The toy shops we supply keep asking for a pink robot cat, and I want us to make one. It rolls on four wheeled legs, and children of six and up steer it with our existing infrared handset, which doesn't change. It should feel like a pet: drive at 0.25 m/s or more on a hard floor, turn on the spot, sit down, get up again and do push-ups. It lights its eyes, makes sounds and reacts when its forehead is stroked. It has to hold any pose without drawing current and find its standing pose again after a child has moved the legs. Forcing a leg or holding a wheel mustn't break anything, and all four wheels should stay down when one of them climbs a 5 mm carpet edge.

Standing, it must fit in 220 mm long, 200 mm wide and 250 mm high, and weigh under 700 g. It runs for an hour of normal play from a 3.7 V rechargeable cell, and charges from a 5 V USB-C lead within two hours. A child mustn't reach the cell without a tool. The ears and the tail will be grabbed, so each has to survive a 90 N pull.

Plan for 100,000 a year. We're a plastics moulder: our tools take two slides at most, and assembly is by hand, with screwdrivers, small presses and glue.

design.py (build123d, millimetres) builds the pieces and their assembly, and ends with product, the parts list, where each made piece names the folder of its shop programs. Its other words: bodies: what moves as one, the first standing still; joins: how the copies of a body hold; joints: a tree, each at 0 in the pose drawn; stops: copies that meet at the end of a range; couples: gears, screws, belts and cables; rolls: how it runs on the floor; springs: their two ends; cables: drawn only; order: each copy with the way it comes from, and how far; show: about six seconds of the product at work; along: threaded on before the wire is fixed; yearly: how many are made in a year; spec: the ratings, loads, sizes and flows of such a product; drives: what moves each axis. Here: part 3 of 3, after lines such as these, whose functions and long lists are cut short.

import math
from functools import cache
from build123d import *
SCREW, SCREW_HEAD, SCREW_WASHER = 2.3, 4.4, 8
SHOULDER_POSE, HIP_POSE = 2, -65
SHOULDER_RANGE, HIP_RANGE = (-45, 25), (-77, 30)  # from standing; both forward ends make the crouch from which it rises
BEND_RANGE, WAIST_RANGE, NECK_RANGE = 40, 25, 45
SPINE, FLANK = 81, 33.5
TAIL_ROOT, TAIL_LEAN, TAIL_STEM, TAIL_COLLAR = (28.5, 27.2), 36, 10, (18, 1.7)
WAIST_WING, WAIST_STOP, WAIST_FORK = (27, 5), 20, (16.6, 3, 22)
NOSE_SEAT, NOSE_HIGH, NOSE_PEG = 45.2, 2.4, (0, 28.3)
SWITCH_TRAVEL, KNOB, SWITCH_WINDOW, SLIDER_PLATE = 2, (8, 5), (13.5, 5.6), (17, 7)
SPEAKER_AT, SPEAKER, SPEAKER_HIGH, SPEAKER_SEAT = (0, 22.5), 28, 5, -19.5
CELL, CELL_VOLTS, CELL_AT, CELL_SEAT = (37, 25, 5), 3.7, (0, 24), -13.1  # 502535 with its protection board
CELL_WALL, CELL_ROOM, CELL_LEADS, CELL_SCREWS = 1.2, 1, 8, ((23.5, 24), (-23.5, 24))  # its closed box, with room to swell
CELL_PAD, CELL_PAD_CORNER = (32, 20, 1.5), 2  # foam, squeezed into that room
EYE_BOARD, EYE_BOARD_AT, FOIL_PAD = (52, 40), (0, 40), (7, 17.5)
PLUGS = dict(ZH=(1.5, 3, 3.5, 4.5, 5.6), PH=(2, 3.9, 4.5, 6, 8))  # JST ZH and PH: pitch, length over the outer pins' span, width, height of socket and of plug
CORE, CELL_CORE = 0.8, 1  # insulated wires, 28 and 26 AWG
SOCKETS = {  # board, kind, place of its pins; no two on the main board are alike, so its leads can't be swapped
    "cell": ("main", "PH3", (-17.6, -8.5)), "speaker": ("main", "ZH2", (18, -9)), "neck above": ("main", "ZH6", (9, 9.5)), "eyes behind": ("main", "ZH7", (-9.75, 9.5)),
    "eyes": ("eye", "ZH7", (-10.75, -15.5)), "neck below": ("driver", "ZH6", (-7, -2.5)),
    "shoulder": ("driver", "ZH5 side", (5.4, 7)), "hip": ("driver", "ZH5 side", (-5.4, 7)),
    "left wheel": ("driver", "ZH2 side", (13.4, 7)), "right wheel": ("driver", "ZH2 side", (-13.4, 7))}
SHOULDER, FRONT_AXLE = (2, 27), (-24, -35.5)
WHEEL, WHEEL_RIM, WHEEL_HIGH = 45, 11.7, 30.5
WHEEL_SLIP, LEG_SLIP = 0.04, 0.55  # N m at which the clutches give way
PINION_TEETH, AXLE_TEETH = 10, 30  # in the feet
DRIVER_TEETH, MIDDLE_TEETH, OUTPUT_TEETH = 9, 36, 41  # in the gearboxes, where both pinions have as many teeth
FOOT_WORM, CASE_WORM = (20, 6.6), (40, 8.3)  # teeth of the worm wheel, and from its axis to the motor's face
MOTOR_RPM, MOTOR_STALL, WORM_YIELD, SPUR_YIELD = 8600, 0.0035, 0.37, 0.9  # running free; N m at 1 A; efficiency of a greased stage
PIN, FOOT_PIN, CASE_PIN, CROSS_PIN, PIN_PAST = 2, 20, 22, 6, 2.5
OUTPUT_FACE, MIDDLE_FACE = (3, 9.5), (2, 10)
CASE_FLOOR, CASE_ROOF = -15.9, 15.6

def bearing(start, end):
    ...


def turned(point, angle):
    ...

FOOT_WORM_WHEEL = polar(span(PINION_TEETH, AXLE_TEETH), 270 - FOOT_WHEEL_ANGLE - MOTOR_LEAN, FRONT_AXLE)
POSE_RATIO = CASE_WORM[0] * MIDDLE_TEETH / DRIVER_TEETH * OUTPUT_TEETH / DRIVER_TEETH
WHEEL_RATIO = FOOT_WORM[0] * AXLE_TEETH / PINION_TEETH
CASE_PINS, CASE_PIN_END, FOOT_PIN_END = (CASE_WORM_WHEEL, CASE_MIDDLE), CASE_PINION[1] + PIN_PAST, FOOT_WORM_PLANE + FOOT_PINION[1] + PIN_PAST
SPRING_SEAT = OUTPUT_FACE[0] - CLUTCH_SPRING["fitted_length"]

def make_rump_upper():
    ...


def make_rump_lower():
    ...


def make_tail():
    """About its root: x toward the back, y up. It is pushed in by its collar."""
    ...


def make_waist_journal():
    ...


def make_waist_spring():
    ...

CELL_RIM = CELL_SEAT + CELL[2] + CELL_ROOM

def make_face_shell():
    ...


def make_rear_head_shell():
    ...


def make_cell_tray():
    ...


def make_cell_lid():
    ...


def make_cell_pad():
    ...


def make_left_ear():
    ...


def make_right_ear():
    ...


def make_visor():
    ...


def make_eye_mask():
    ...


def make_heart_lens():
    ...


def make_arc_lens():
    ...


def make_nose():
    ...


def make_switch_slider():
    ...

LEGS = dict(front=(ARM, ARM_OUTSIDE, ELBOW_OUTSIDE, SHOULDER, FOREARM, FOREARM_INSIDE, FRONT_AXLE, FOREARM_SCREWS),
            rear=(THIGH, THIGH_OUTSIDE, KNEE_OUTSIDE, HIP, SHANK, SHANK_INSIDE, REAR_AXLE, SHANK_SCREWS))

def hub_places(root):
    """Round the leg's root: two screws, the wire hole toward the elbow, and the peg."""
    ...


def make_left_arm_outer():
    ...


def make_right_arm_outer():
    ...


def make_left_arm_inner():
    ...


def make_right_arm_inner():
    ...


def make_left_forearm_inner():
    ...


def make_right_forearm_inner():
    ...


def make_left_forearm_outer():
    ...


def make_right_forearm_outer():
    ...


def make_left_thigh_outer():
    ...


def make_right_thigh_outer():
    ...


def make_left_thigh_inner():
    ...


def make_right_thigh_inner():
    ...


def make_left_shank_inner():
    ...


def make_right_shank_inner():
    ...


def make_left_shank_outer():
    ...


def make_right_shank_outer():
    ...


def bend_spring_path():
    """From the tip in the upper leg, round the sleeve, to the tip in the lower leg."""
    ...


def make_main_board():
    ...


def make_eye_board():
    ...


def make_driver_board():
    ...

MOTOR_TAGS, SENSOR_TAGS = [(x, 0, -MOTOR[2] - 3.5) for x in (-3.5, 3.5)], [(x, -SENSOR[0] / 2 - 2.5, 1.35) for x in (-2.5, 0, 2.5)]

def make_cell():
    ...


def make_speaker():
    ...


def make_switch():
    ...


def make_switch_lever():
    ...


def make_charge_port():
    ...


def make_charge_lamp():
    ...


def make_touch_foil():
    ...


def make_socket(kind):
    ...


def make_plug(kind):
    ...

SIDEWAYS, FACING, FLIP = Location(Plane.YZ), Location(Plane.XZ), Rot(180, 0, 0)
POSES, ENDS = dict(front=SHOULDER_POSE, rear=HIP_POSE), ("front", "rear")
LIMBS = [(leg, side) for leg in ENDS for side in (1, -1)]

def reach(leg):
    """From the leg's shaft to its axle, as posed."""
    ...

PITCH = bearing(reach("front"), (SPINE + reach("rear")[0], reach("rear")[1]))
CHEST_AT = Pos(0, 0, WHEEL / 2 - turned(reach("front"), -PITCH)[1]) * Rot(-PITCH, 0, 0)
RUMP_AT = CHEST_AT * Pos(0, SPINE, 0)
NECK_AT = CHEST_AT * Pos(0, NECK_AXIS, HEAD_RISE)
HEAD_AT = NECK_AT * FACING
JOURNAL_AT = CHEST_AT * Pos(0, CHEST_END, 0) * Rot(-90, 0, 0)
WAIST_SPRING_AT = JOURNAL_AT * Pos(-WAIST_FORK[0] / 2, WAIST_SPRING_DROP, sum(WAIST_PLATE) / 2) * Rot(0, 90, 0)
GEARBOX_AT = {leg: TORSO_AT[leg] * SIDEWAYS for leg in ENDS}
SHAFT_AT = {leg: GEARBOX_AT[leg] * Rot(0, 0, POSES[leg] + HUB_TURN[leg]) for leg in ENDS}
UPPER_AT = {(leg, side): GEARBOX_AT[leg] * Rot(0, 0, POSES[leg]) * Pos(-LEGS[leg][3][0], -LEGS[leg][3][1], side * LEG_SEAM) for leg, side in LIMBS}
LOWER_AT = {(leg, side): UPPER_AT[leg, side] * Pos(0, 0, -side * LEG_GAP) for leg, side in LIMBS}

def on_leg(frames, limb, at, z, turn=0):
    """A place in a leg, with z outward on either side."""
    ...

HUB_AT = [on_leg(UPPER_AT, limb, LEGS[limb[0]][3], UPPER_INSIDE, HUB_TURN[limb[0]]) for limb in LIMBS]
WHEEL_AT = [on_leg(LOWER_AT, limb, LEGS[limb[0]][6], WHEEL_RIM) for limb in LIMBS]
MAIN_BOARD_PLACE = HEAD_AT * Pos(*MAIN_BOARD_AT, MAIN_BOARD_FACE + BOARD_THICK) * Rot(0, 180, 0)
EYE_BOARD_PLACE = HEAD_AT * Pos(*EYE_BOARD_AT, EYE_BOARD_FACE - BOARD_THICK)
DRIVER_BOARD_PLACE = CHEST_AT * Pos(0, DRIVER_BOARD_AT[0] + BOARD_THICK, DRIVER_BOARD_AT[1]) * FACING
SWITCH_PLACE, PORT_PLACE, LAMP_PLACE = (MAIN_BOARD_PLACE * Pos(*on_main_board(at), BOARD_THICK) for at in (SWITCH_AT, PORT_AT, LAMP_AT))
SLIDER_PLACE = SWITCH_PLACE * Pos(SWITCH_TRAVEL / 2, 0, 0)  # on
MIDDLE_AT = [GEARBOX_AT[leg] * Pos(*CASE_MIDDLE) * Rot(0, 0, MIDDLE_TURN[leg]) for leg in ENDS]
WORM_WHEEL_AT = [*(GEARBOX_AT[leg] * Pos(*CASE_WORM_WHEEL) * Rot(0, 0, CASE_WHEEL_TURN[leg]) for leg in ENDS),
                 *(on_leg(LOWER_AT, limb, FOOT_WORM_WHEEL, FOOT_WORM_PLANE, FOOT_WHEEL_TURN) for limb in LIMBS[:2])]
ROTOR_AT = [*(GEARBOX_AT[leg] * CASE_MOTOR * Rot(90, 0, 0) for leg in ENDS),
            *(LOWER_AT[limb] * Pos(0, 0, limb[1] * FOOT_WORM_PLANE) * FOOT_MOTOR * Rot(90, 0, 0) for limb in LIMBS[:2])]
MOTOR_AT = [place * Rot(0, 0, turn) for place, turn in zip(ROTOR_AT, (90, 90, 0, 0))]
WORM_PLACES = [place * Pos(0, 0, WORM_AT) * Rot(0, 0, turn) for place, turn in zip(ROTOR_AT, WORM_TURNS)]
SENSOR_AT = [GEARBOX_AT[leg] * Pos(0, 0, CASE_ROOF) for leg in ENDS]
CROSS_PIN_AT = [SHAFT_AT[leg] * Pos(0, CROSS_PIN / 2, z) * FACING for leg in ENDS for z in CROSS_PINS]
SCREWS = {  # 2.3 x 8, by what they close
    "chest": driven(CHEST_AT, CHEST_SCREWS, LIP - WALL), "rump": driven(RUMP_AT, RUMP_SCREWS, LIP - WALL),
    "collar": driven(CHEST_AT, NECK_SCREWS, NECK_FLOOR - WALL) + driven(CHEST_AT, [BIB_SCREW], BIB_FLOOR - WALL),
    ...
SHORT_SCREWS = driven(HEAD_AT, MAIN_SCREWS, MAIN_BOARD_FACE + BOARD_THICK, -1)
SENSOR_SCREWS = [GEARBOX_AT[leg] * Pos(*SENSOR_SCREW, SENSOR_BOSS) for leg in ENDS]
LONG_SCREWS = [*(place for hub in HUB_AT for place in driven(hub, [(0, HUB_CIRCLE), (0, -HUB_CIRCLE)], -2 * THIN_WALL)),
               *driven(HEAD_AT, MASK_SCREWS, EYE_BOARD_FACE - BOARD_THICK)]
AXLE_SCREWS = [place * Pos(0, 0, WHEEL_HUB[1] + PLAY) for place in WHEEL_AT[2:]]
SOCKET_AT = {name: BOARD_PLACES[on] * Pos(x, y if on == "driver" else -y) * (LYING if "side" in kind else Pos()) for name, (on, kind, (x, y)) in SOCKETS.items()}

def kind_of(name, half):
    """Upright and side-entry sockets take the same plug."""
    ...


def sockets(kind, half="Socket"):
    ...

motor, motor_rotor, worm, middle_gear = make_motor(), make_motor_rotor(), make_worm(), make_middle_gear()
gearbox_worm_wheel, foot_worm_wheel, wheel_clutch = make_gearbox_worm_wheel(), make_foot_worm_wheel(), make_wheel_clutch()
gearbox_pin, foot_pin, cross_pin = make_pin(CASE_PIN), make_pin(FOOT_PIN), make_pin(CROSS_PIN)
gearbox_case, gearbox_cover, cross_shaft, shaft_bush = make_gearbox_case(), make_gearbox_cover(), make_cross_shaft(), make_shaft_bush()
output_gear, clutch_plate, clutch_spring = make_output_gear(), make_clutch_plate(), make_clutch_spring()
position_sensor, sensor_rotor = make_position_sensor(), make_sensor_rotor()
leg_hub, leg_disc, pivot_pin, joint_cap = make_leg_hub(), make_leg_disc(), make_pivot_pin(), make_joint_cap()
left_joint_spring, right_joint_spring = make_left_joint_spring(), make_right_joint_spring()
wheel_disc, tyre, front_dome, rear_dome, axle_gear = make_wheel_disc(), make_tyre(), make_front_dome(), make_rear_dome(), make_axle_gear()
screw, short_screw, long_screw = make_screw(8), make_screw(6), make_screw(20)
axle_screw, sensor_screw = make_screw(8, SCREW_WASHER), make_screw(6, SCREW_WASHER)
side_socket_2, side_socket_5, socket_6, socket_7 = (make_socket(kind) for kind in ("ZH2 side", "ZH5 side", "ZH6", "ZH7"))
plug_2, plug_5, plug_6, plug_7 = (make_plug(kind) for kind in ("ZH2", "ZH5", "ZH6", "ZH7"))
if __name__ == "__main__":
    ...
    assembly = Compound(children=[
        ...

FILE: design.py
        JOURNAL_AT * make_waist_journal(),  # Waist journal-1
        WAIST_SPRING_AT * make_waist_spring(),  # Waist spring-1
        RUMP_AT * make_rump_lower(),  # Lower rump shell-1
        RUMP_AT * make_rump_upper(),  # Upper rump shell-1
        RUMP_AT * Pos(0, *TAIL_ROOT) * SIDEWAYS * make_tail(),  # Tail-1
        HEAD_AT * make_face_shell(),  # Face shell-1
        HEAD_AT * make_rear_head_shell(),  # Rear head shell-1
        HEAD_AT * make_left_ear(),  # Left ear-1
        HEAD_AT * make_right_ear(),  # Right ear-1
        HEAD_AT * Pos(0, 0, NOSE_SEAT) * make_nose(),  # Nose-1
        HEAD_AT * make_visor(),  # Visor-1
        HEAD_AT * make_eye_mask(),  # Eye mask-1
        HEAD_AT * make_heart_lens(),  # Heart lens-1
        HEAD_AT * make_arc_lens(),  # Arc lens-1
        HEAD_AT * make_touch_foil(),  # Touch foil-1
        HEAD_AT * Pos(*SPEAKER_AT, SPEAKER_SEAT) * make_speaker(),  # Speaker-1
        HEAD_AT * Pos(*CELL_AT, CELL_SEAT) * make_cell(),  # Cell-1
        HEAD_AT * make_cell_tray(),  # Cell tray-1
        HEAD_AT * Pos(*CELL_AT, CELL_RIM - CELL_PAD[2]) * make_cell_pad(),  # Cell pad-1
        HEAD_AT * make_cell_lid(),  # Cell lid-1
        EYE_BOARD_PLACE * make_eye_board(),  # Eye board-1

        MAIN_BOARD_PLACE * make_main_board(),  # Main board-1
        DRIVER_BOARD_PLACE * make_driver_board(),  # Driver board-1
        SWITCH_PLACE * make_switch(),  # Power switch-1
        SLIDER_PLACE * make_switch_lever(),  # Switch lever-1
        SLIDER_PLACE * make_switch_slider(),  # Switch slider-1
        PORT_PLACE * make_charge_port(),  # Charge port-1
        LAMP_PLACE * make_charge_lamp(),  # Charge lamp-1
        SOCKET_AT["speaker"] * make_socket("ZH2"),  # Socket ZH2-1
        *[SOCKET_AT[name] * side_socket_2 for name in sockets("ZH2 side")],  # Socket ZH2 side
        *[SOCKET_AT[name] * side_socket_5 for name in sockets("ZH5 side")],  # Socket ZH5 side
        *[SOCKET_AT[name] * socket_6 for name in sockets("ZH6")],  # Socket ZH6
        *[SOCKET_AT[name] * socket_7 for name in sockets("ZH7")],  # Socket ZH7
        SOCKET_AT["cell"] * make_socket("PH3"),  # Socket PH3-1
        *[SOCKET_AT[name] * plug_2 for name in sockets("ZH2", "Plug")],  # Plug ZH2
        *[SOCKET_AT[name] * plug_5 for name in sockets("ZH5", "Plug")],  # Plug ZH5
        *[SOCKET_AT[name] * plug_6 for name in sockets("ZH6", "Plug")],  # Plug ZH6
        *[SOCKET_AT[name] * plug_7 for name in sockets("ZH7", "Plug")],  # Plug ZH7
        SOCKET_AT["cell"] * make_plug("PH3"),  # Plug PH3-1
        *[GEARBOX_AT[leg] * gearbox_case for leg in ENDS],  # Gearbox case
        *[GEARBOX_AT[leg] * gearbox_cover for leg in ENDS],  # Gearbox cover
        *[place * motor for place in MOTOR_AT],  # Motor
        *[place * motor_rotor for place in ROTOR_AT],  # Motor rotor
        *[place * worm for place in WORM_PLACES],  # Worm
        *[place * gearbox_worm_wheel for place in WORM_WHEEL_AT[:2]],  # Gearbox worm wheel
        *[place * foot_worm_wheel for place in WORM_WHEEL_AT[2:]],  # Foot worm wheel
        *[place * middle_gear for place in MIDDLE_AT],  # Middle gear
        *[GEARBOX_AT[leg] * Pos(*at, CASE_PIN_END - CASE_PIN) * gearbox_pin for leg in ENDS for at in CASE_PINS],  # Gearbox pin
        *[on_leg(LOWER_AT, limb, FOOT_WORM_WHEEL, FOOT_PIN_END - FOOT_PIN) * foot_pin for limb in LIMBS[:2]],  # Foot pin
        *[place * cross_pin for place in CROSS_PIN_AT],  # Cross pin
        *[SHAFT_AT[leg] * cross_shaft for leg in ENDS],  # Cross shaft
        *[SHAFT_AT[leg] * output_gear for leg in ENDS],  # Output gear
        *[SHAFT_AT[leg] * clutch_plate for leg in ENDS],  # Clutch plate
        *[SHAFT_AT[leg] * Pos(0, 0, SPRING_SEAT) * clutch_spring for leg in ENDS],  # Clutch spring
        *[SHAFT_AT[leg] * Pos(0, 0, SPRING_SEAT) * FLIP * shaft_bush for leg in ENDS],  # Shaft bush
        *[place * position_sensor for place in SENSOR_AT],  # Position sensor
        *[SHAFT_AT[leg] * Pos(0, 0, CASE_ROOF) * sensor_rotor for leg in ENDS],  # Sensor rotor
        *[place * leg_hub for place in HUB_AT],  # Leg hub
        *[place * leg_disc for place in HUB_AT],  # Leg disc
        UPPER_AT["front", 1] * make_left_arm_outer(),  # Left arm outer-1
        UPPER_AT["front", 1] * make_left_arm_inner(),  # Left arm inner-1
        LOWER_AT["front", 1] * make_left_forearm_outer(),  # Left forearm outer-1
        LOWER_AT["front", 1] * make_left_forearm_inner(),  # Left forearm inner-1
        UPPER_AT["front", -1] * make_right_arm_outer(),  # Right arm outer-1
        UPPER_AT["front", -1] * make_right_arm_inner(),  # Right arm inner-1
        LOWER_AT["front", -1] * make_right_forearm_outer(),  # Right forearm outer-1
        LOWER_AT["front", -1] * make_right_forearm_inner(),  # Right forearm inner-1
        UPPER_AT["rear", 1] * make_left_thigh_outer(),  # Left thigh outer-1
        UPPER_AT["rear", 1] * make_left_thigh_inner(),  # Left thigh inner-1
        LOWER_AT["rear", 1] * make_left_shank_outer(),  # Left shank outer-1
        LOWER_AT["rear", 1] * make_left_shank_inner(),  # Left shank inner-1
        UPPER_AT["rear", -1] * make_right_thigh_outer(),  # Right thigh outer-1
        UPPER_AT["rear", -1] * make_right_thigh_inner(),  # Right thigh inner-1
        LOWER_AT["rear", -1] * make_right_shank_outer(),  # Right shank outer-1
        LOWER_AT["rear", -1] * make_right_shank_inner(),  # Right shank inner-1
        *[on_leg(UPPER_AT, limb, (0, 0), 0) * pivot_pin for limb in LIMBS],  # Pivot pin
        *[on_leg(UPPER_AT, limb, (0, 0), LEGS[limb[0]][2]) * joint_cap for limb in LIMBS],  # Joint cap
        *[UPPER_AT[leg, 1] * left_joint_spring for leg in ENDS],  # Left joint spring
        *[UPPER_AT[leg, -1] * right_joint_spring for leg in ENDS],  # Right joint spring
        *[on_leg(LOWER_AT, limb, FRONT_AXLE, 0) * axle_gear for limb in LIMBS[:2]],  # Axle gear
        *[place * wheel_clutch for place in WHEEL_AT[:2]],  # Wheel clutch
        *[place * wheel_disc for place in WHEEL_AT],  # Wheel disc
        *[place * tyre for place in WHEEL_AT],  # Tyre
        *[place * front_dome for place in WHEEL_AT[:2]],  # Front dome
        *[place * rear_dome for place in WHEEL_AT[2:]],  # Rear dome
        *[place * screw for places in SCREWS.values() for place in places],  # Screw
        *[place * short_screw for place in SHORT_SCREWS],  # Short screw
        *[place * long_screw for place in LONG_SCREWS],  # Long screw
        *[place * axle_screw for place in AXLE_SCREWS],  # Axle screw
        *[place * sensor_screw for place in SENSOR_SCREWS],  # Sensor screw
    ])


# ---------------------------------------------------------------- the product
def spot(place, *point):
    return [round(v, 3) for v in (place * Pos(*point)).position]


def way(place, *direction):
    return [round(v, 5) for v in (place * Pos(*direction)).position - place.position]


def copies(piece, *numbers):
    return [f"{piece}-{number}" for number in numbers]


def each(number, *pieces):
    return [f"{piece}-{number}" for piece in pieces]


def screws(group):
    groups = [name for name, places in SCREWS.items() for _ in places]
    return [f"Screw-{k + 1}" for k, name in enumerate(groups) if name == group]


def connector(name, half):
    kind = kind_of(name, half)
    return f"{half} {kind}-{sockets(kind, half).index(name) + 1}"


def connectors(on, half):
    return [connector(name, half) for name in SOCKETS if SOCKETS[name][0] == on]


def plugs(*names):
    return [connector(name, "Plug") for name in names]


def made(name, material, finish, **more):
    return {name: {"folder": name.lower().replace(" ", "_"), "material": material, "finish": finish, **more}}


def bought(name, what, material, finish, grams, **more):
    return {name: {"bought": what, "material": material, "finish": finish, "grams": grams, **more}}


def hinge(name, on, moves, place, **more):
    return {"name": name, "type": "hinge", "on": on, "moves": moves, "at": spot(place, 0, 0, 0), "axis": way(place, 0, 0, 1), **more}


def put(names, place, direction=1, travel=40):
    """A step of assembly, from along the place's z."""
    return {"put": names, "from": way(place, 0, 0, direction), "travel": travel}


def group(name, first, *steps):
    return {"group": name, "steps": [{"put": first}, *steps]}


PINK, DARK_PINK, WHITE = "#f9c0e0 plastic", "#f0408c plastic", "white plastic"
ACETAL, MOTOR_NAME = "acetal (POM)", f"brushed DC motor, size 130, 3.7 V, 1 A stalled, {MOTOR_RPM} rpm, with knurled shaft and suppression capacitor"
SWITCH_NAME, SENSOR_NAME = "slide switch SS-12D07, SPDT, 2 mm travel, 0.3 A", "hollow-shaft position potentiometer, 10 k"
SIDES, LINKS = {1: "Left", -1: "Right"}, dict(front=("arm", "forearm", "elbow"), rear=("thigh", "shank", "knee"))
AXES, TORSOS, LEG_PAIRS = dict(front="shoulders", rear="hips"), dict(front="chest", rear="rump"), dict(front="arms", rear="thighs")
DRIVES = ("shoulder", "hip", "left wheel", "right wheel")


def shell(limb, link, half):
    return f"{SIDES[limb[1]]} {LINKS[limb[0]][link]} {half}-1"


def named(limb, link):
    return f"{SIDES[limb[1]].lower()} {LINKS[limb[0]][link]}"


def wheel(limb):
    return f"{SIDES[limb[1]].lower()} {limb[0]} wheel"


def joint_spring(limb):
    return f"{SIDES[limb[1]]} joint spring-{ENDS.index(limb[0]) + 1}"


def dome_of(limb):
    return f"{limb[0].title()} dome-{1 if limb[1] > 0 else 2}"


def standing(hips):
    """The hips at that angle, and the shoulders so that the hind wheels stay on the floor."""
    along, up = turned(reach("rear"), hips)
    drop = math.degrees(math.asin((CHEST_AT.position.Z - WHEEL / 2) / math.hypot(SPINE + along, up)))
    return {"hips": hips, "shoulders": round(bearing((-SPINE, 0), (along, up)) + drop - PITCH, 2)}


def ratings(n, ratio, spur_stages, slip):
    """Rated is half of that motor's stall, and the clutch sets the peak; the speed is without load."""
    stall = MOTOR_STALL * ratio * WORM_YIELD * SPUR_YIELD**spur_stages
    return {"by": each(n, "Motor", "Motor rotor"), "rated": round(stall / 2, 3), "peak": min(slip, round(stall, 3)), "speed": round(6 * MOTOR_RPM / ratio)}


def corners(body, place, *points):
    return [(body, (place * Pos(*point)).position) for point in points]


def plugged(name, rise, aside=0):
    """Straight out of that plug, so far from its middle."""
    on, kind, _ = SOCKETS[name]
    return corners("chest" if on == "driver" else "head", SOCKET_AT[name], *((aside, 0, PLUGS[kind[:2]][4] + z) for z in (0, rise)))


def lead(colours, *runs, tags=(), thick=CORE):
    """A bundle of cores along the corners, each of them rounded; at the end the cores may part to their solder tags."""
    path = [corner for run in runs for corner in run] + [(body, sum((at for _, at in tags), Vector()) / len(tags)) for body, _ in tags[:1]]
    ways = [(b - a).normalized() for (_, a), (_, b) in zip(path, path[1:])]
    count, origin = len(colours), Vector()
    spread = thick / 2 / math.sin(math.pi / count) if count > 1 else 0
    cores = []
    for k in range(count):
        aside = Plane(origin, z_dir=ways[0]).x_dir.rotate(Axis(origin, ways[0]), 360 * k / count) * spread
        core = [(path[0][0], path[0][1] + aside, ways[0])]
        for (body, at), before, after in zip(path[1:], ways, ways[1:]):
            angle = before.get_angle(after)
            setback = (3.1 * thick + spread) * math.tan(math.radians(angle) / 2)
            core.append((body, at - before * setback + aside, before))
            aside = aside.rotate(Axis(origin, before.cross(after)), angle)
            core.append((body, at + after * setback + aside, after))
        cores.append([*core, (path[-1][0], path[-1][1] + aside, ways[-1])])
    if tags:
        cores.sort(key=lambda core: core[-1][1].dot(tags[-1][1] - tags[0][1]))
        for core, (body, tag) in zip(cores, tags):
            core[-1] = (body, tag, (tag - core[-2][1]).normalized() * 1.5 - ways[-1] * 0.5)
    return [{"d": thick, "finish": f"{colour} plastic", "through": [[body, *([round(v, 3) for v in vector] for vector in (at, along.normalized()))] for body, at, along in core]}
            for colour, core in zip(colours, cores)]


pieces = {}
for name in ("Lower chest shell", "Upper chest shell", "Lower rump shell", "Upper rump shell", "Face shell", "Rear head shell", "Pivot pin", "Wheel disc", "Front dome", "Rear dome",
             *(shell(limb, link, half)[:-2] for limb in LIMBS for link in (0, 1) for half in ("outer", "inner"))):
    pieces |= made(name, "ABS", PINK)
for name in ("Bib", "Neck post", "Nose", "Leg disc", "Joint cap"):
    pieces |= made(name, "ABS", DARK_PINK)
for name in ("Tail", "Left ear", "Right ear", "Tyre"):
    pieces |= made(name, "TPE", DARK_PINK)
for name in ("Waist journal", "Leg hub", "Gearbox worm wheel", "Middle gear", "Output gear", "Clutch plate", "Shaft bush", "Foot worm wheel", "Axle gear", "Wheel clutch"):
    pieces |= made(name, ACETAL, WHITE)
for name in ("Gearbox case", "Gearbox cover", "Cell tray", "Cell lid"):
    pieces |= made(name, "ABS", WHITE)
for name in ("Waist spring", "Clutch spring", "Left joint spring", "Right joint spring"):
    pieces |= made(name, "spring steel", "steel")
for name in ("Main board", "Eye board", "Driver board"):
    pieces |= made(name, "FR4", "green plastic")
for half in ("Socket", "Plug"):
    for kind in sorted({kind_of(name, half) for name in SOCKETS}):
        entry = ", side entry, through-hole" if "side" in kind else ""
        pieces |= bought(f"{half} {kind}", f"JST {kind[:2]} {half.lower()}, {kind[2]} poles{entry}", "PA6", WHITE, dict(ZH2=0.1, ZH5=0.17, ZH6=0.2, ZH7=0.23, PH3=0.2)[kind[:3]])
for name, long in (("Axle screw", 8), ("Sensor screw", 6)):
    pieces |= bought(name, f"washer-head tapping screw {SCREW}x{long}", "steel", "zinc steel", 0.5,
                     threads=[{"male": True, "d": SCREW, "pitch": -1.035, "from": [0, 0, 0], "to": [0, 0, -long]}])
pieces |= {
    **made("Eye mask", "PC", "black plastic"),  # its dye lets the handset's infrared through
    **made("Visor", "PC", "#101010 clear"), **made("Heart lens", "PC", "#ff9a2e plastic"), **made("Arc lens", "PC", "#3048ff plastic"),
    **made("Switch slider", "ABS", "black plastic"), **made("Cell pad", "foam", "black plastic"),
    **made("Worm", "PA6", WHITE), **made("Cross shaft", "free-cutting steel 11SMnPb30", "steel"),
    **bought("Motor", MOTOR_NAME, "steel", "zinc steel", 16), **bought("Motor rotor", MOTOR_NAME, "steel", "steel", 0.9),
    **bought("Position sensor", SENSOR_NAME, "PBT", "black plastic", 0.5), **bought("Sensor rotor", SENSOR_NAME, "PBT", WHITE, 0.1),
    **bought("Power switch", SWITCH_NAME, "steel", "steel", 0.5), **bought("Switch lever", SWITCH_NAME, "PA6", "black plastic", 0.1),
    **bought("Cell", "lithium-polymer cell 502535, 3.7 V, 400 mAh, 10 C, with protection circuit and thermistor", "lithium polymer", "aluminium", 9),
    **bought("Speaker", "speaker 28 mm, 8 ohm, 0.5 W", "steel", "black plastic", 5),
    **bought("Charge port", "USB-C receptacle GT-USB-7051, upright, with two locating pegs, 5 V", "stainless steel", "stainless steel", 1),
    **bought("Charge lamp", "red LED 2 mm on a spacer", "epoxy", "red plastic", 0.1),
    **bought("Touch foil", "self-adhesive copper foil tape", "copper", "copper", 0.7, flexible=True),
    "Neck ring": {"bought": "ORING 16x1.5"}, "Gearbox pin": {"bought": f"ISO2338 {PIN}x{CASE_PIN}"},
    "Foot pin": {"bought": f"ISO2338 {PIN}x{FOOT_PIN}"}, "Cross pin": {"bought": f"ISO2338 {PIN}x{CROSS_PIN}"},
    "Screw": {"bought": "TAPPING 2.3x8"}, "Short screw": {"bought": "TAPPING 2.3x6"}, "Long screw": {"bought": "TAPPING 2.3x20"}}

# Output gears and front wheels count with their shafts, as the clutches hold them in use; they slip on them when forced
bodies = {
    "arms": [], "thighs": [],
    "chest": [*each(1, "Lower chest shell", "Upper chest shell", "Bib", "Neck post", "Neck ring", "Waist journal", "Driver board"),
              *each(1, "Gearbox case", "Gearbox cover", "Motor", "Position sensor", "Sensor screw"), *copies("Gearbox pin", 1, 2),
              *connectors("driver", "Socket"), *connectors("driver", "Plug"), *screws("chest"), *screws("collar"), *screws(("front", "case")), *screws(("front", "seat"))],
    "rump": [*each(1, "Lower rump shell", "Upper rump shell", "Tail", "Waist spring"), *each(2, "Gearbox case", "Gearbox cover", "Motor", "Position sensor", "Sensor screw"),
             *copies("Gearbox pin", 3, 4), *screws("rump"), *screws(("rear", "case")), *screws(("rear", "seat"))],
    "head": [*each(1, "Face shell", "Rear head shell", "Left ear", "Right ear", "Nose", "Visor", "Eye mask", "Heart lens", "Arc lens", "Touch foil", "Speaker", "Cell",
                   "Cell tray", "Cell pad", "Cell lid", "Eye board", "Main board", "Power switch", "Charge port", "Charge lamp"),
             *(name for on in ("main", "eye") for half in ("Socket", "Plug") for name in connectors(on, half)),
             *screws("head"), *screws("ears"), *screws("eye board"), *screws("cell"), *copies("Short screw", 1, 2), *copies("Long screw", 9, 10)],
    "switch": each(1, "Switch lever", "Switch slider")}
joints = [
    hinge("shoulders", "arms", "chest", GEARBOX_AT["front"] * FLIP, range=[angle - SHOULDER_POSE for angle in SHOULDER_RANGE], after={"hips": -HIP_POSE}),
    hinge("waist", "chest", "rump", JOURNAL_AT, range=[-WAIST_RANGE, WAIST_RANGE], after=standing(-HIP_POSE)),
    hinge("hips", "rump", "thighs", GEARBOX_AT["rear"], range=[angle - HIP_POSE for angle in HIP_RANGE], after={"shoulders": SHOULDER_RANGE[0] - SHOULDER_POSE}),
    hinge("neck", "chest", "head", NECK_AT, range=[-NECK_RANGE, NECK_RANGE], holds_by=["Neck ring-1", "Rear head shell-1"]),
    {"name": "power", "type": "slide", "on": "head", "moves": "switch", "at": spot(SLIDER_PLACE, 0, 0, 0), "axis": way(SLIDER_PLACE, -1, 0, 0), "range": [0, SWITCH_TRAVEL],
     "holds_by": ["Switch lever-1", "Power switch-1"]}]
stops = [{"joint": joint, "at": side * angle, "between": between} for side in (1, -1)
         for joint, angle, between in (("waist", WAIST_RANGE, ["Lower rump shell-1", "Waist journal-1"]), ("neck", NECK_RANGE, ["Rear head shell-1", "Neck post-1"]))]
stops += [{"joint": "power", "at": at, "between": ["Switch lever-1", "Power switch-1"]} for at in (0, SWITCH_TRAVEL)]
joins = [["Nose-1", "Face shell-1", "glue"], ["Visor-1", "Face shell-1", "glue"], ["Touch foil-1", "Face shell-1", "glue"], ["Tail-1", "Upper rump shell-1", "snap"],
         ["Speaker-1", "Rear head shell-1", "glue"],
         ["Cell pad-1", "Cell lid-1", "glue"],  # self-adhesive
         ["Switch slider-1", "Switch lever-1", "press"],  # only pushed on: its flange under the shell keeps it there
         *([name, "Main board-1", "solder"] for name in each(1, "Power switch", "Charge port", "Charge lamp")),
         *([connector(name, "Socket"), f"{on.title()} board-1", "solder"] for name, (on, _, _) in SOCKETS.items()),
         *([connector(name, "Plug"), connector(name, "Socket"), "press"] for name in SOCKETS)]  # the plug's friction lock, undone by hand
springs = [{"copy": "Waist spring-1", "from": ["rump", spot(WAIST_SPRING_AT, 0, 0, 0)], "to": ["chest", spot(WAIST_SPRING_AT, 0, 0, WAIST_FORK[0])], "window": True}]
couples, drives, order = [], [], []

# Motors: each turns a worm wheel
WORM_WHEELS = [(name, teeth) for piece, (teeth, _) in (("Gearbox worm wheel", CASE_WORM), ("Foot worm wheel", FOOT_WORM)) for name in copies(piece, 1, 2)]
for n, (drive, (name, teeth)) in enumerate(zip(DRIVES, WORM_WHEELS), 1):
    bodies |= {f"{drive} rotor": each(n, "Motor rotor", "Worm"), f"{drive} worm wheel": [name]}
    joins.append([*each(n, "Worm", "Motor rotor"), "press"])
    couples.append({"follows": f"{drive} rotor", "drive": f"{drive} worm wheel", "ratio": teeth, "between": [f"Worm-{n}", name]})
    order.append(group(f"motor {n}", each(n, "Motor", "Motor rotor"), put(each(n, "Worm"), ROTOR_AT[n - 1], travel=15)))

# Gearboxes: worm wheel, middle gear, slip clutch and cross shaft
for n, leg in enumerate(ENDS, 1):
    box, drive, pair = GEARBOX_AT[leg], DRIVES[n - 1], (2 * n - 1, 2 * n)
    bodies[LEG_PAIRS[leg]] += each(n, "Cross shaft", "Clutch plate", "Output gear", "Clutch spring", "Shaft bush", "Sensor rotor") + copies("Cross pin", *pair)
    bodies[f"{drive} middle gear"] = each(n, "Middle gear")
    joints += [hinge(f"{drive} middle gear", TORSOS[leg], f"{drive} middle gear", MIDDLE_AT[n - 1]),
               hinge(f"{drive} worm wheel", TORSOS[leg], f"{drive} worm wheel", WORM_WHEEL_AT[n - 1]),
               hinge(f"{drive} rotor", TORSOS[leg], f"{drive} rotor", ROTOR_AT[n - 1])]
    couples += [{"follows": f"{drive} middle gear", "drive": AXES[leg], "ratio": -OUTPUT_TEETH / DRIVER_TEETH, "between": each(n, "Middle gear", "Output gear")},
                {"follows": f"{drive} worm wheel", "drive": f"{drive} middle gear", "ratio": -MIDDLE_TEETH / DRIVER_TEETH, "between": each(n, "Gearbox worm wheel", "Middle gear")}]
    drives.append({"joint": AXES[leg], **ratings(n, POSE_RATIO, 2, LEG_SLIP)})
    joins += [[name, f"Cross shaft-{n}", "press"] for name in copies("Cross pin", *pair) + each(n, "Clutch plate")]
    joins += [[name, f"Cross shaft-{n}", "press"] for name in copies("Leg hub", *pair)]  # only pushed on: the hexagon drives, and the flange in the torso keeps it on
    springs.append({"copy": f"Clutch spring-{n}", "from": [LEG_PAIRS[leg], spot(box, 0, 0, SPRING_SEAT)], "to": [LEG_PAIRS[leg], spot(box, 0, 0, OUTPUT_FACE[0])]})
    order += [group(f"clutch {n}", each(n, "Cross shaft"), put(copies("Cross pin", pair[0]), CROSS_PIN_AT[2 * n - 1], travel=15),
                    *(put([name], box, -1, 55) for name in each(n, "Clutch plate", "Output gear", "Clutch spring", "Shaft bush")), put(copies("Cross pin", pair[1]), CROSS_PIN_AT[2 * n - 1], travel=15)),
              group(f"gearbox {n}", each(n, "Gearbox case"), put(copies("Gearbox pin", *pair), box), put(each(n, "Gearbox worm wheel"), box), put([f"@clutch {n}"], box, travel=60),
                    put([f"@motor {n}"], box), put(each(n, "Middle gear"), box), put(each(n, "Gearbox cover"), box), put(screws((leg, "case")), box, -1),
                    put(each(n, "Position sensor", "Sensor rotor"), box), put(each(n, "Sensor screw"), box))]

# Legs and wheels
for n, limb in enumerate(LIMBS, 1):
    (leg, side), upper, lower, box = limb, UPPER_AT[limb], LOWER_AT[limb], GEARBOX_AT[limb[0]]
    hub_screws, (first, _, last) = copies("Long screw", 2 * n - 1, 2 * n), bend_spring_path()
    bodies[LEG_PAIRS[leg]] += [shell(limb, 0, "outer"), shell(limb, 0, "inner"), joint_spring(limb), *each(n, "Leg hub", "Leg disc", "Pivot pin", "Joint cap"), *hub_screws, *screws((limb, "pivot"))]
    bodies[named(limb, 1)] = [shell(limb, 1, "outer"), shell(limb, 1, "inner"), *screws((limb, "shells"))]
    bodies[wheel(limb)] = [*each(n, "Wheel disc", "Tyre"), dome_of(limb)]
    joints += [hinge(named(limb, 2), LEG_PAIRS[leg], named(limb, 1), upper, range=[0, BEND_RANGE], after=standing(-HIP_POSE)),
               hinge(wheel(limb), named(limb, 1), wheel(limb), lower * Pos(*LEGS[leg][6], side * WHEEL_RIM))]
    stops += [{"joint": named(limb, 2), "at": at, "between": [shell(limb, 1, "inner"), shell(limb, 0, "outer")]} for at in (0, BEND_RANGE)]
    joins += [[f"Joint cap-{n}", shell(limb, 0, "outer"), "glue"], [dome_of(limb), f"Wheel disc-{n}", "glue"],
              [*each(n, "Tyre", "Wheel disc"), "press"]]  # stretched on, and shut in by the dome
    springs.append({"copy": joint_spring(limb), "from": [LEG_PAIRS[leg], spot(upper, first.X, first.Y, side * first.Z)], "to": [named(limb, 1), spot(upper, last.X, last.Y, side * last.Z)]})
    closing = [put([joint_spring(limb)], box, side),  # wound, and parked behind its hook
               put([shell(limb, 1, "outer")], box, side, 60), put(screws((limb, "shells")), box, -side)]
    order.append(group(f"rim {n}", each(n, "Wheel disc"), put(each(n, "Tyre"), box, side), *(put([name], box, side) for name in (f"Wheel clutch-{n}", dome_of(limb)) if leg == "front")))
    if leg == "front":
        m, drive = n + 2, DRIVES[n + 1]
        bodies[named(limb, 1)] += [f"Motor-{m}", f"Foot pin-{n}"]
        bodies[wheel(limb)] += [*each(n, "Axle gear", "Wheel clutch"), *screws((limb, "wheel"))]
        joints += [hinge(f"{drive} worm wheel", named(limb, 1), f"{drive} worm wheel", lower * Pos(*FOOT_WORM_WHEEL)), hinge(f"{drive} rotor", named(limb, 1), f"{drive} rotor", ROTOR_AT[m - 1])]
        couples.append({"follows": f"{drive} worm wheel", "drive": wheel(limb), "ratio": -AXLE_TEETH / PINION_TEETH, "between": each(n, "Foot worm wheel", "Axle gear")})
        drives.append({"joint": wheel(limb), **ratings(m, WHEEL_RATIO, 1, WHEEL_SLIP)})
        order.append(group(f"axle {n}", [shell(limb, 1, "outer")], put(each(n, "Axle gear"), box, -side)))
        closing[1] = put([f"@axle {n}"], box, side)
        steps = [put(each(n, "Foot pin"), box, side), put(each(n, "Foot worm wheel"), box, side), put([f"@motor {m}"], box, side), *closing,
                 put([f"@rim {n}"], box, side), put(screws((limb, "wheel")), box, side)]
    else:
        bodies[named(limb, 1)].append(f"Axle screw-{n - 2}")
        steps = [*closing, put([f"@rim {n}"], box, side), put([f"Axle screw-{n - 2}"], box, side), put([dome_of(limb)], box, side)]
    order.append(group(f"leg {n}", [shell(limb, 1, "inner")], *steps, put([shell(limb, 0, "outer")], box, side), put(each(n, "Joint cap"), box, side),
                       *(put(names, box, -side) for names in (each(n, "Pivot pin"), screws((limb, "pivot")), [shell(limb, 0, "inner")], each(n, "Leg disc"), each(n, "Leg hub"), hub_screws))))

# The neck and eye leads are plugged at one end on the bench, and at the other in the open skull
order += [
    *(group(AXES[leg], [f"@gearbox {n}"], put([f"@leg {2 * n - 1}"], GEARBOX_AT[leg]), put([f"@leg {2 * n}"], GEARBOX_AT[leg], -1)) for n, leg in enumerate(ENDS, 1)),
    group("driver board", ["Driver board-1"], put(connectors("driver", "Socket"), DRIVER_BOARD_PLACE), put(plugs("neck below"), DRIVER_BOARD_PLACE)),
    group("main board", ["Main board-1"], put(each(1, "Power switch", "Switch lever"), HEAD_AT, -1), put(each(1, "Charge port", "Charge lamp"), HEAD_AT, -1),
          put(["Switch slider-1"], HEAD_AT, -1), put(connectors("main", "Socket"), HEAD_AT)),
    group("eyes", ["Eye mask-1"], *(put(names, HEAD_AT, -1) for names in (["Arc lens-1"], ["Heart lens-1"], ["Eye board-1"], connectors("eye", "Socket"), copies("Long screw", 9, 10)))),
    group("face", ["Face shell-1"], put(["Nose-1"], HEAD_AT), *(put(names, HEAD_AT, -1, 60) for names in (["Touch foil-1"], ["Visor-1"], ["@eyes"], screws("eye board"), connectors("eye", "Plug")))),
    group("lid", ["Cell lid-1"], put(["Cell pad-1"], HEAD_AT, -1)),
    group("skull", ["Rear head shell-1"], *(put(names, HEAD_AT) for names in (["Speaker-1"], ["@main board"], copies("Short screw", 1, 2), plugs("speaker"),
                                                                             ["Cell tray-1"], ["Cell-1"], ["@lid"], screws("cell"), plugs("cell")))),
    group("collar", ["Upper chest shell-1"], put(["Bib-1"], CHEST_AT), put(["Neck post-1"], CHEST_AT), put(screws("collar"), CHEST_AT, -1), put(["Neck ring-1"], CHEST_AT)),
    group("back", ["Upper rump shell-1"], put(["Tail-1"], CHEST_AT)),
    {"put": ["Lower rump shell-1"]},
    *(put(names, CHEST_AT, travel=90) for names in (["Waist spring-1"], ["Waist journal-1"])), put(["Lower chest shell-1"], CHEST_AT, -1),
    *(put(names, CHEST_AT, travel=110) for names in (["@hips"], screws(("rear", "seat")), ["@shoulders"], screws(("front", "seat")), ["@driver board"], plugs(*DRIVES), ["@back"], ["@collar"])),
    put(screws("rump") + screws("chest"), CHEST_AT, -1),
    put(["@skull"], HEAD_AT, -1), put(plugs("neck above", "eyes behind"), HEAD_AT), put(["@face"], HEAD_AT), put(screws("head"), HEAD_AT, -1),
    put(each(1, "Left ear", "Right ear"), HEAD_AT, -1), put(screws("ears"), HEAD_AT, -1)]

# Rails: VBAT, 3.7 V 2 A from the cell through a fuse and a transistor that the power switch turns on; +3V0, 50 mA from the main board's regulator;
#   +2V5, 1 mA for the touch chip alone, from the eye board's regulator behind a diode and 100 uF; VBUS, 5 V 0.3 A from the charge port.
# Cell: 3 cores to the main board, whose charger reads its thermistor and gives it 270 mA while the switch is off. The switch cuts all drives.
# Speaker: 2 cores from the main board's amplifier, 0.4 A.
# Eye lamps, infrared receiver and touch chip: 6 cores from the main board to the eye board, 60 mA, in plugs of 7 poles with the first empty; 1 core from there to the touch foil.
# Neck link: 6 cores, two for each pole of VBAT and two for the serial line, through the neck post to the driver board.
# Each motor, 0.5 A at its rating and 1 A stalled: 2 cores from its own 1.8 A bridge on the driver board; the hip's through the waist journal,
#   the wheels' through the shoulder hubs and the elbows. A shunt under each wheel's bridge tells the controller of a held wheel.
#   Either the legs or the wheels run, so two motors at most.
# Shoulder and hip potentiometers: 3 cores each, in the plug of their gearbox's motor, to the analogue inputs of the driver board's controller.
PAIR, TRIPLE = ("red", "black"), ("red", "white", "black")
MOTOR_POLES, SENSOR_POLES = 1.5 * PLUGS["ZH"][0], -PLUGS["ZH"][0]  # from the middle of a gearbox's plug
CELL_TAGS = [(CELL_LEADS + x, CELL_AT[1] + CELL[1] / 2, CELL_SEAT + CELL[2] / 2 + 0.5) for x in (-2, 0, 2)]
SPEAKER_TAGS = [(x, 33, SPEAKER_SEAT + 2.4) for x in (-7, -3)]
cables = [
    *lead((*PAIR, "white"), plugged("cell", 4), corners("head", HEAD_AT, (8.5, 44.5, -7)), tags=corners("head", HEAD_AT, *CELL_TAGS), thick=CELL_CORE),
    *lead(PAIR, plugged("speaker", 4), corners("head", HEAD_AT, (-8.5, 44.5, -8.5), (-6, 42.5, -19), (-3.5, 36, -14.5)), tags=corners("head", HEAD_AT, *SPEAKER_TAGS)),
    *lead((*TRIPLE, "yellow", "orange", "blue"), plugged("eyes behind", 6), corners("head", HEAD_AT, (22, 58, 2), (25, 38, 3), (12, 33, -2)), plugged("eyes", 6)[::-1]),
    *lead(["yellow"], corners("head", EYE_BOARD_PLACE, (*FOIL_PAD, 0), (*FOIL_PAD, -6)), corners("head", HEAD_AT, (7, 70, 6), (7, 80.1, 7))),
    *lead((*PAIR, *PAIR, "white", "green"), plugged("neck above", 6), corners("head", HEAD_AT, (-5, 40, -3), (-2.5, 13.5, -2)),
          corners("chest", CHEST_AT, (-3.5, -8, 20.5), (-18.5, -13.5, 15.5), (-19.5, -16, 14), (-16.5, -24, 7.5), (-8, -25.5, 1.5)), plugged("neck below", 4)[::-1]),
    *lead(PAIR, plugged("shoulder", 3, MOTOR_POLES), corners("chest", CHEST_AT, (7.5, -16.5, 6.5), (21.5, -16.5, 6.5), (20.5, 3.5, 20), (13.5, 14.5, 23.5), (5, 17.5, 28)),
          tags=corners("chest", MOTOR_AT[0], *MOTOR_TAGS)),
    *lead(TRIPLE, plugged("shoulder", 3, SENSOR_POLES), corners("chest", CHEST_AT, (14, -18, 6.5), (19, -14.5, 2), (20.5, -9, -14), (19.5, -1.5, -14.5)),
          tags=corners("chest", SENSOR_AT[0], *SENSOR_TAGS)),
    *lead(PAIR, plugged("hip", 3, MOTOR_POLES), corners("chest", CHEST_AT, (-19, -16.5, 6.5), (-20, -8, 9), (-17.5, 32.5, 6.5), (-3.5, 35, 2)),
          corners("rump", RUMP_AT, (-0.5, -19.5, 2.5), (0.5, -15.5, 14), (0, 12.5, 24.5)), tags=corners("rump", MOTOR_AT[1], *MOTOR_TAGS)),
    *lead(TRIPLE, plugged("hip", 3, SENSOR_POLES), corners("chest", CHEST_AT, (-7, -16, 6.5), (-16.5, -17.5, 2.5), (-20, -2.5, 7), (-17.5, 32.5, 3.5), (-1, 34, -2)),
          corners("rump", RUMP_AT, (1, -18.5, -2), (20, -17, -11), (20, -3.5, -15)), tags=corners("rump", SENSOR_AT[1], *SENSOR_TAGS))]
for limb, drive, motor_at in zip(LIMBS, DRIVES[2:], MOTOR_AT[2:]):
    side, wire = limb[1], hub_places(SHOULDER)[1]
    cables += lead(PAIR, plugged(drive, 3), corners("chest", CHEST_AT, (side * 28.5, -17.5, 7), (side * 24, -9, 1)), corners("arms", CHEST_AT, (side * 28.5, -5, -3)),
                   corners("arms", UPPER_AT[limb], (*wire, side * -13.5), (*wire, side * -3), (-5.5, 0.5, side * 9), (-6.6, -4.2, side * 5.5)),
                   corners(named(limb, 1), LOWER_AT[limb], (-6.3, -5.2, side * -6.5), (-5.5, -10.5, side * -9)), tags=corners(named(limb, 1), motor_at, *MOTOR_TAGS))

# Sitting, the mass lies 8 mm behind the hind axle, and the rump carries it; to drive there, the hips lift the hind wheels and so load the front ones.
# To rise, the cat first swings both pairs of legs fully forward: this crouch brings the mass ahead of that axle and tips the cat onto its front wheels.
RISING = (0, 1, 4, 9, 15, 22, 30, 40, 52, -HIP_POSE)
show = [{"light": True, "seconds": 0.4}, {"move": {"neck": 30}, "seconds": 0.6}, {"move": {"neck": 0}, "seconds": 0.4},
        *({"move": standing(hips), "seconds": 0.2, "steady": True} for hips in RISING[1:]), {"move": {"roll": 200}, "seconds": 1.6},
        *({"move": standing(hips), "seconds": 0.2, "steady": True} for hips in RISING[-2::-1])]

product = {
    "name": "Stunt robot cat", "yearly": 100000, "pieces": pieces, "bodies": bodies, "joins": joins, "joints": joints, "stops": stops, "couples": couples, "drives": drives,
    "springs": springs, "cables": cables, "order": order, "show": show,
    "rolls": {"along": [0, -1, 0], "wheels": [[wheel(limb), f"Tyre-{n}"] for n, limb in enumerate(LIMBS, 1)]},
    "spec": {"grams": 540, "volts": CELL_VOLTS, "run_hours": 1}}
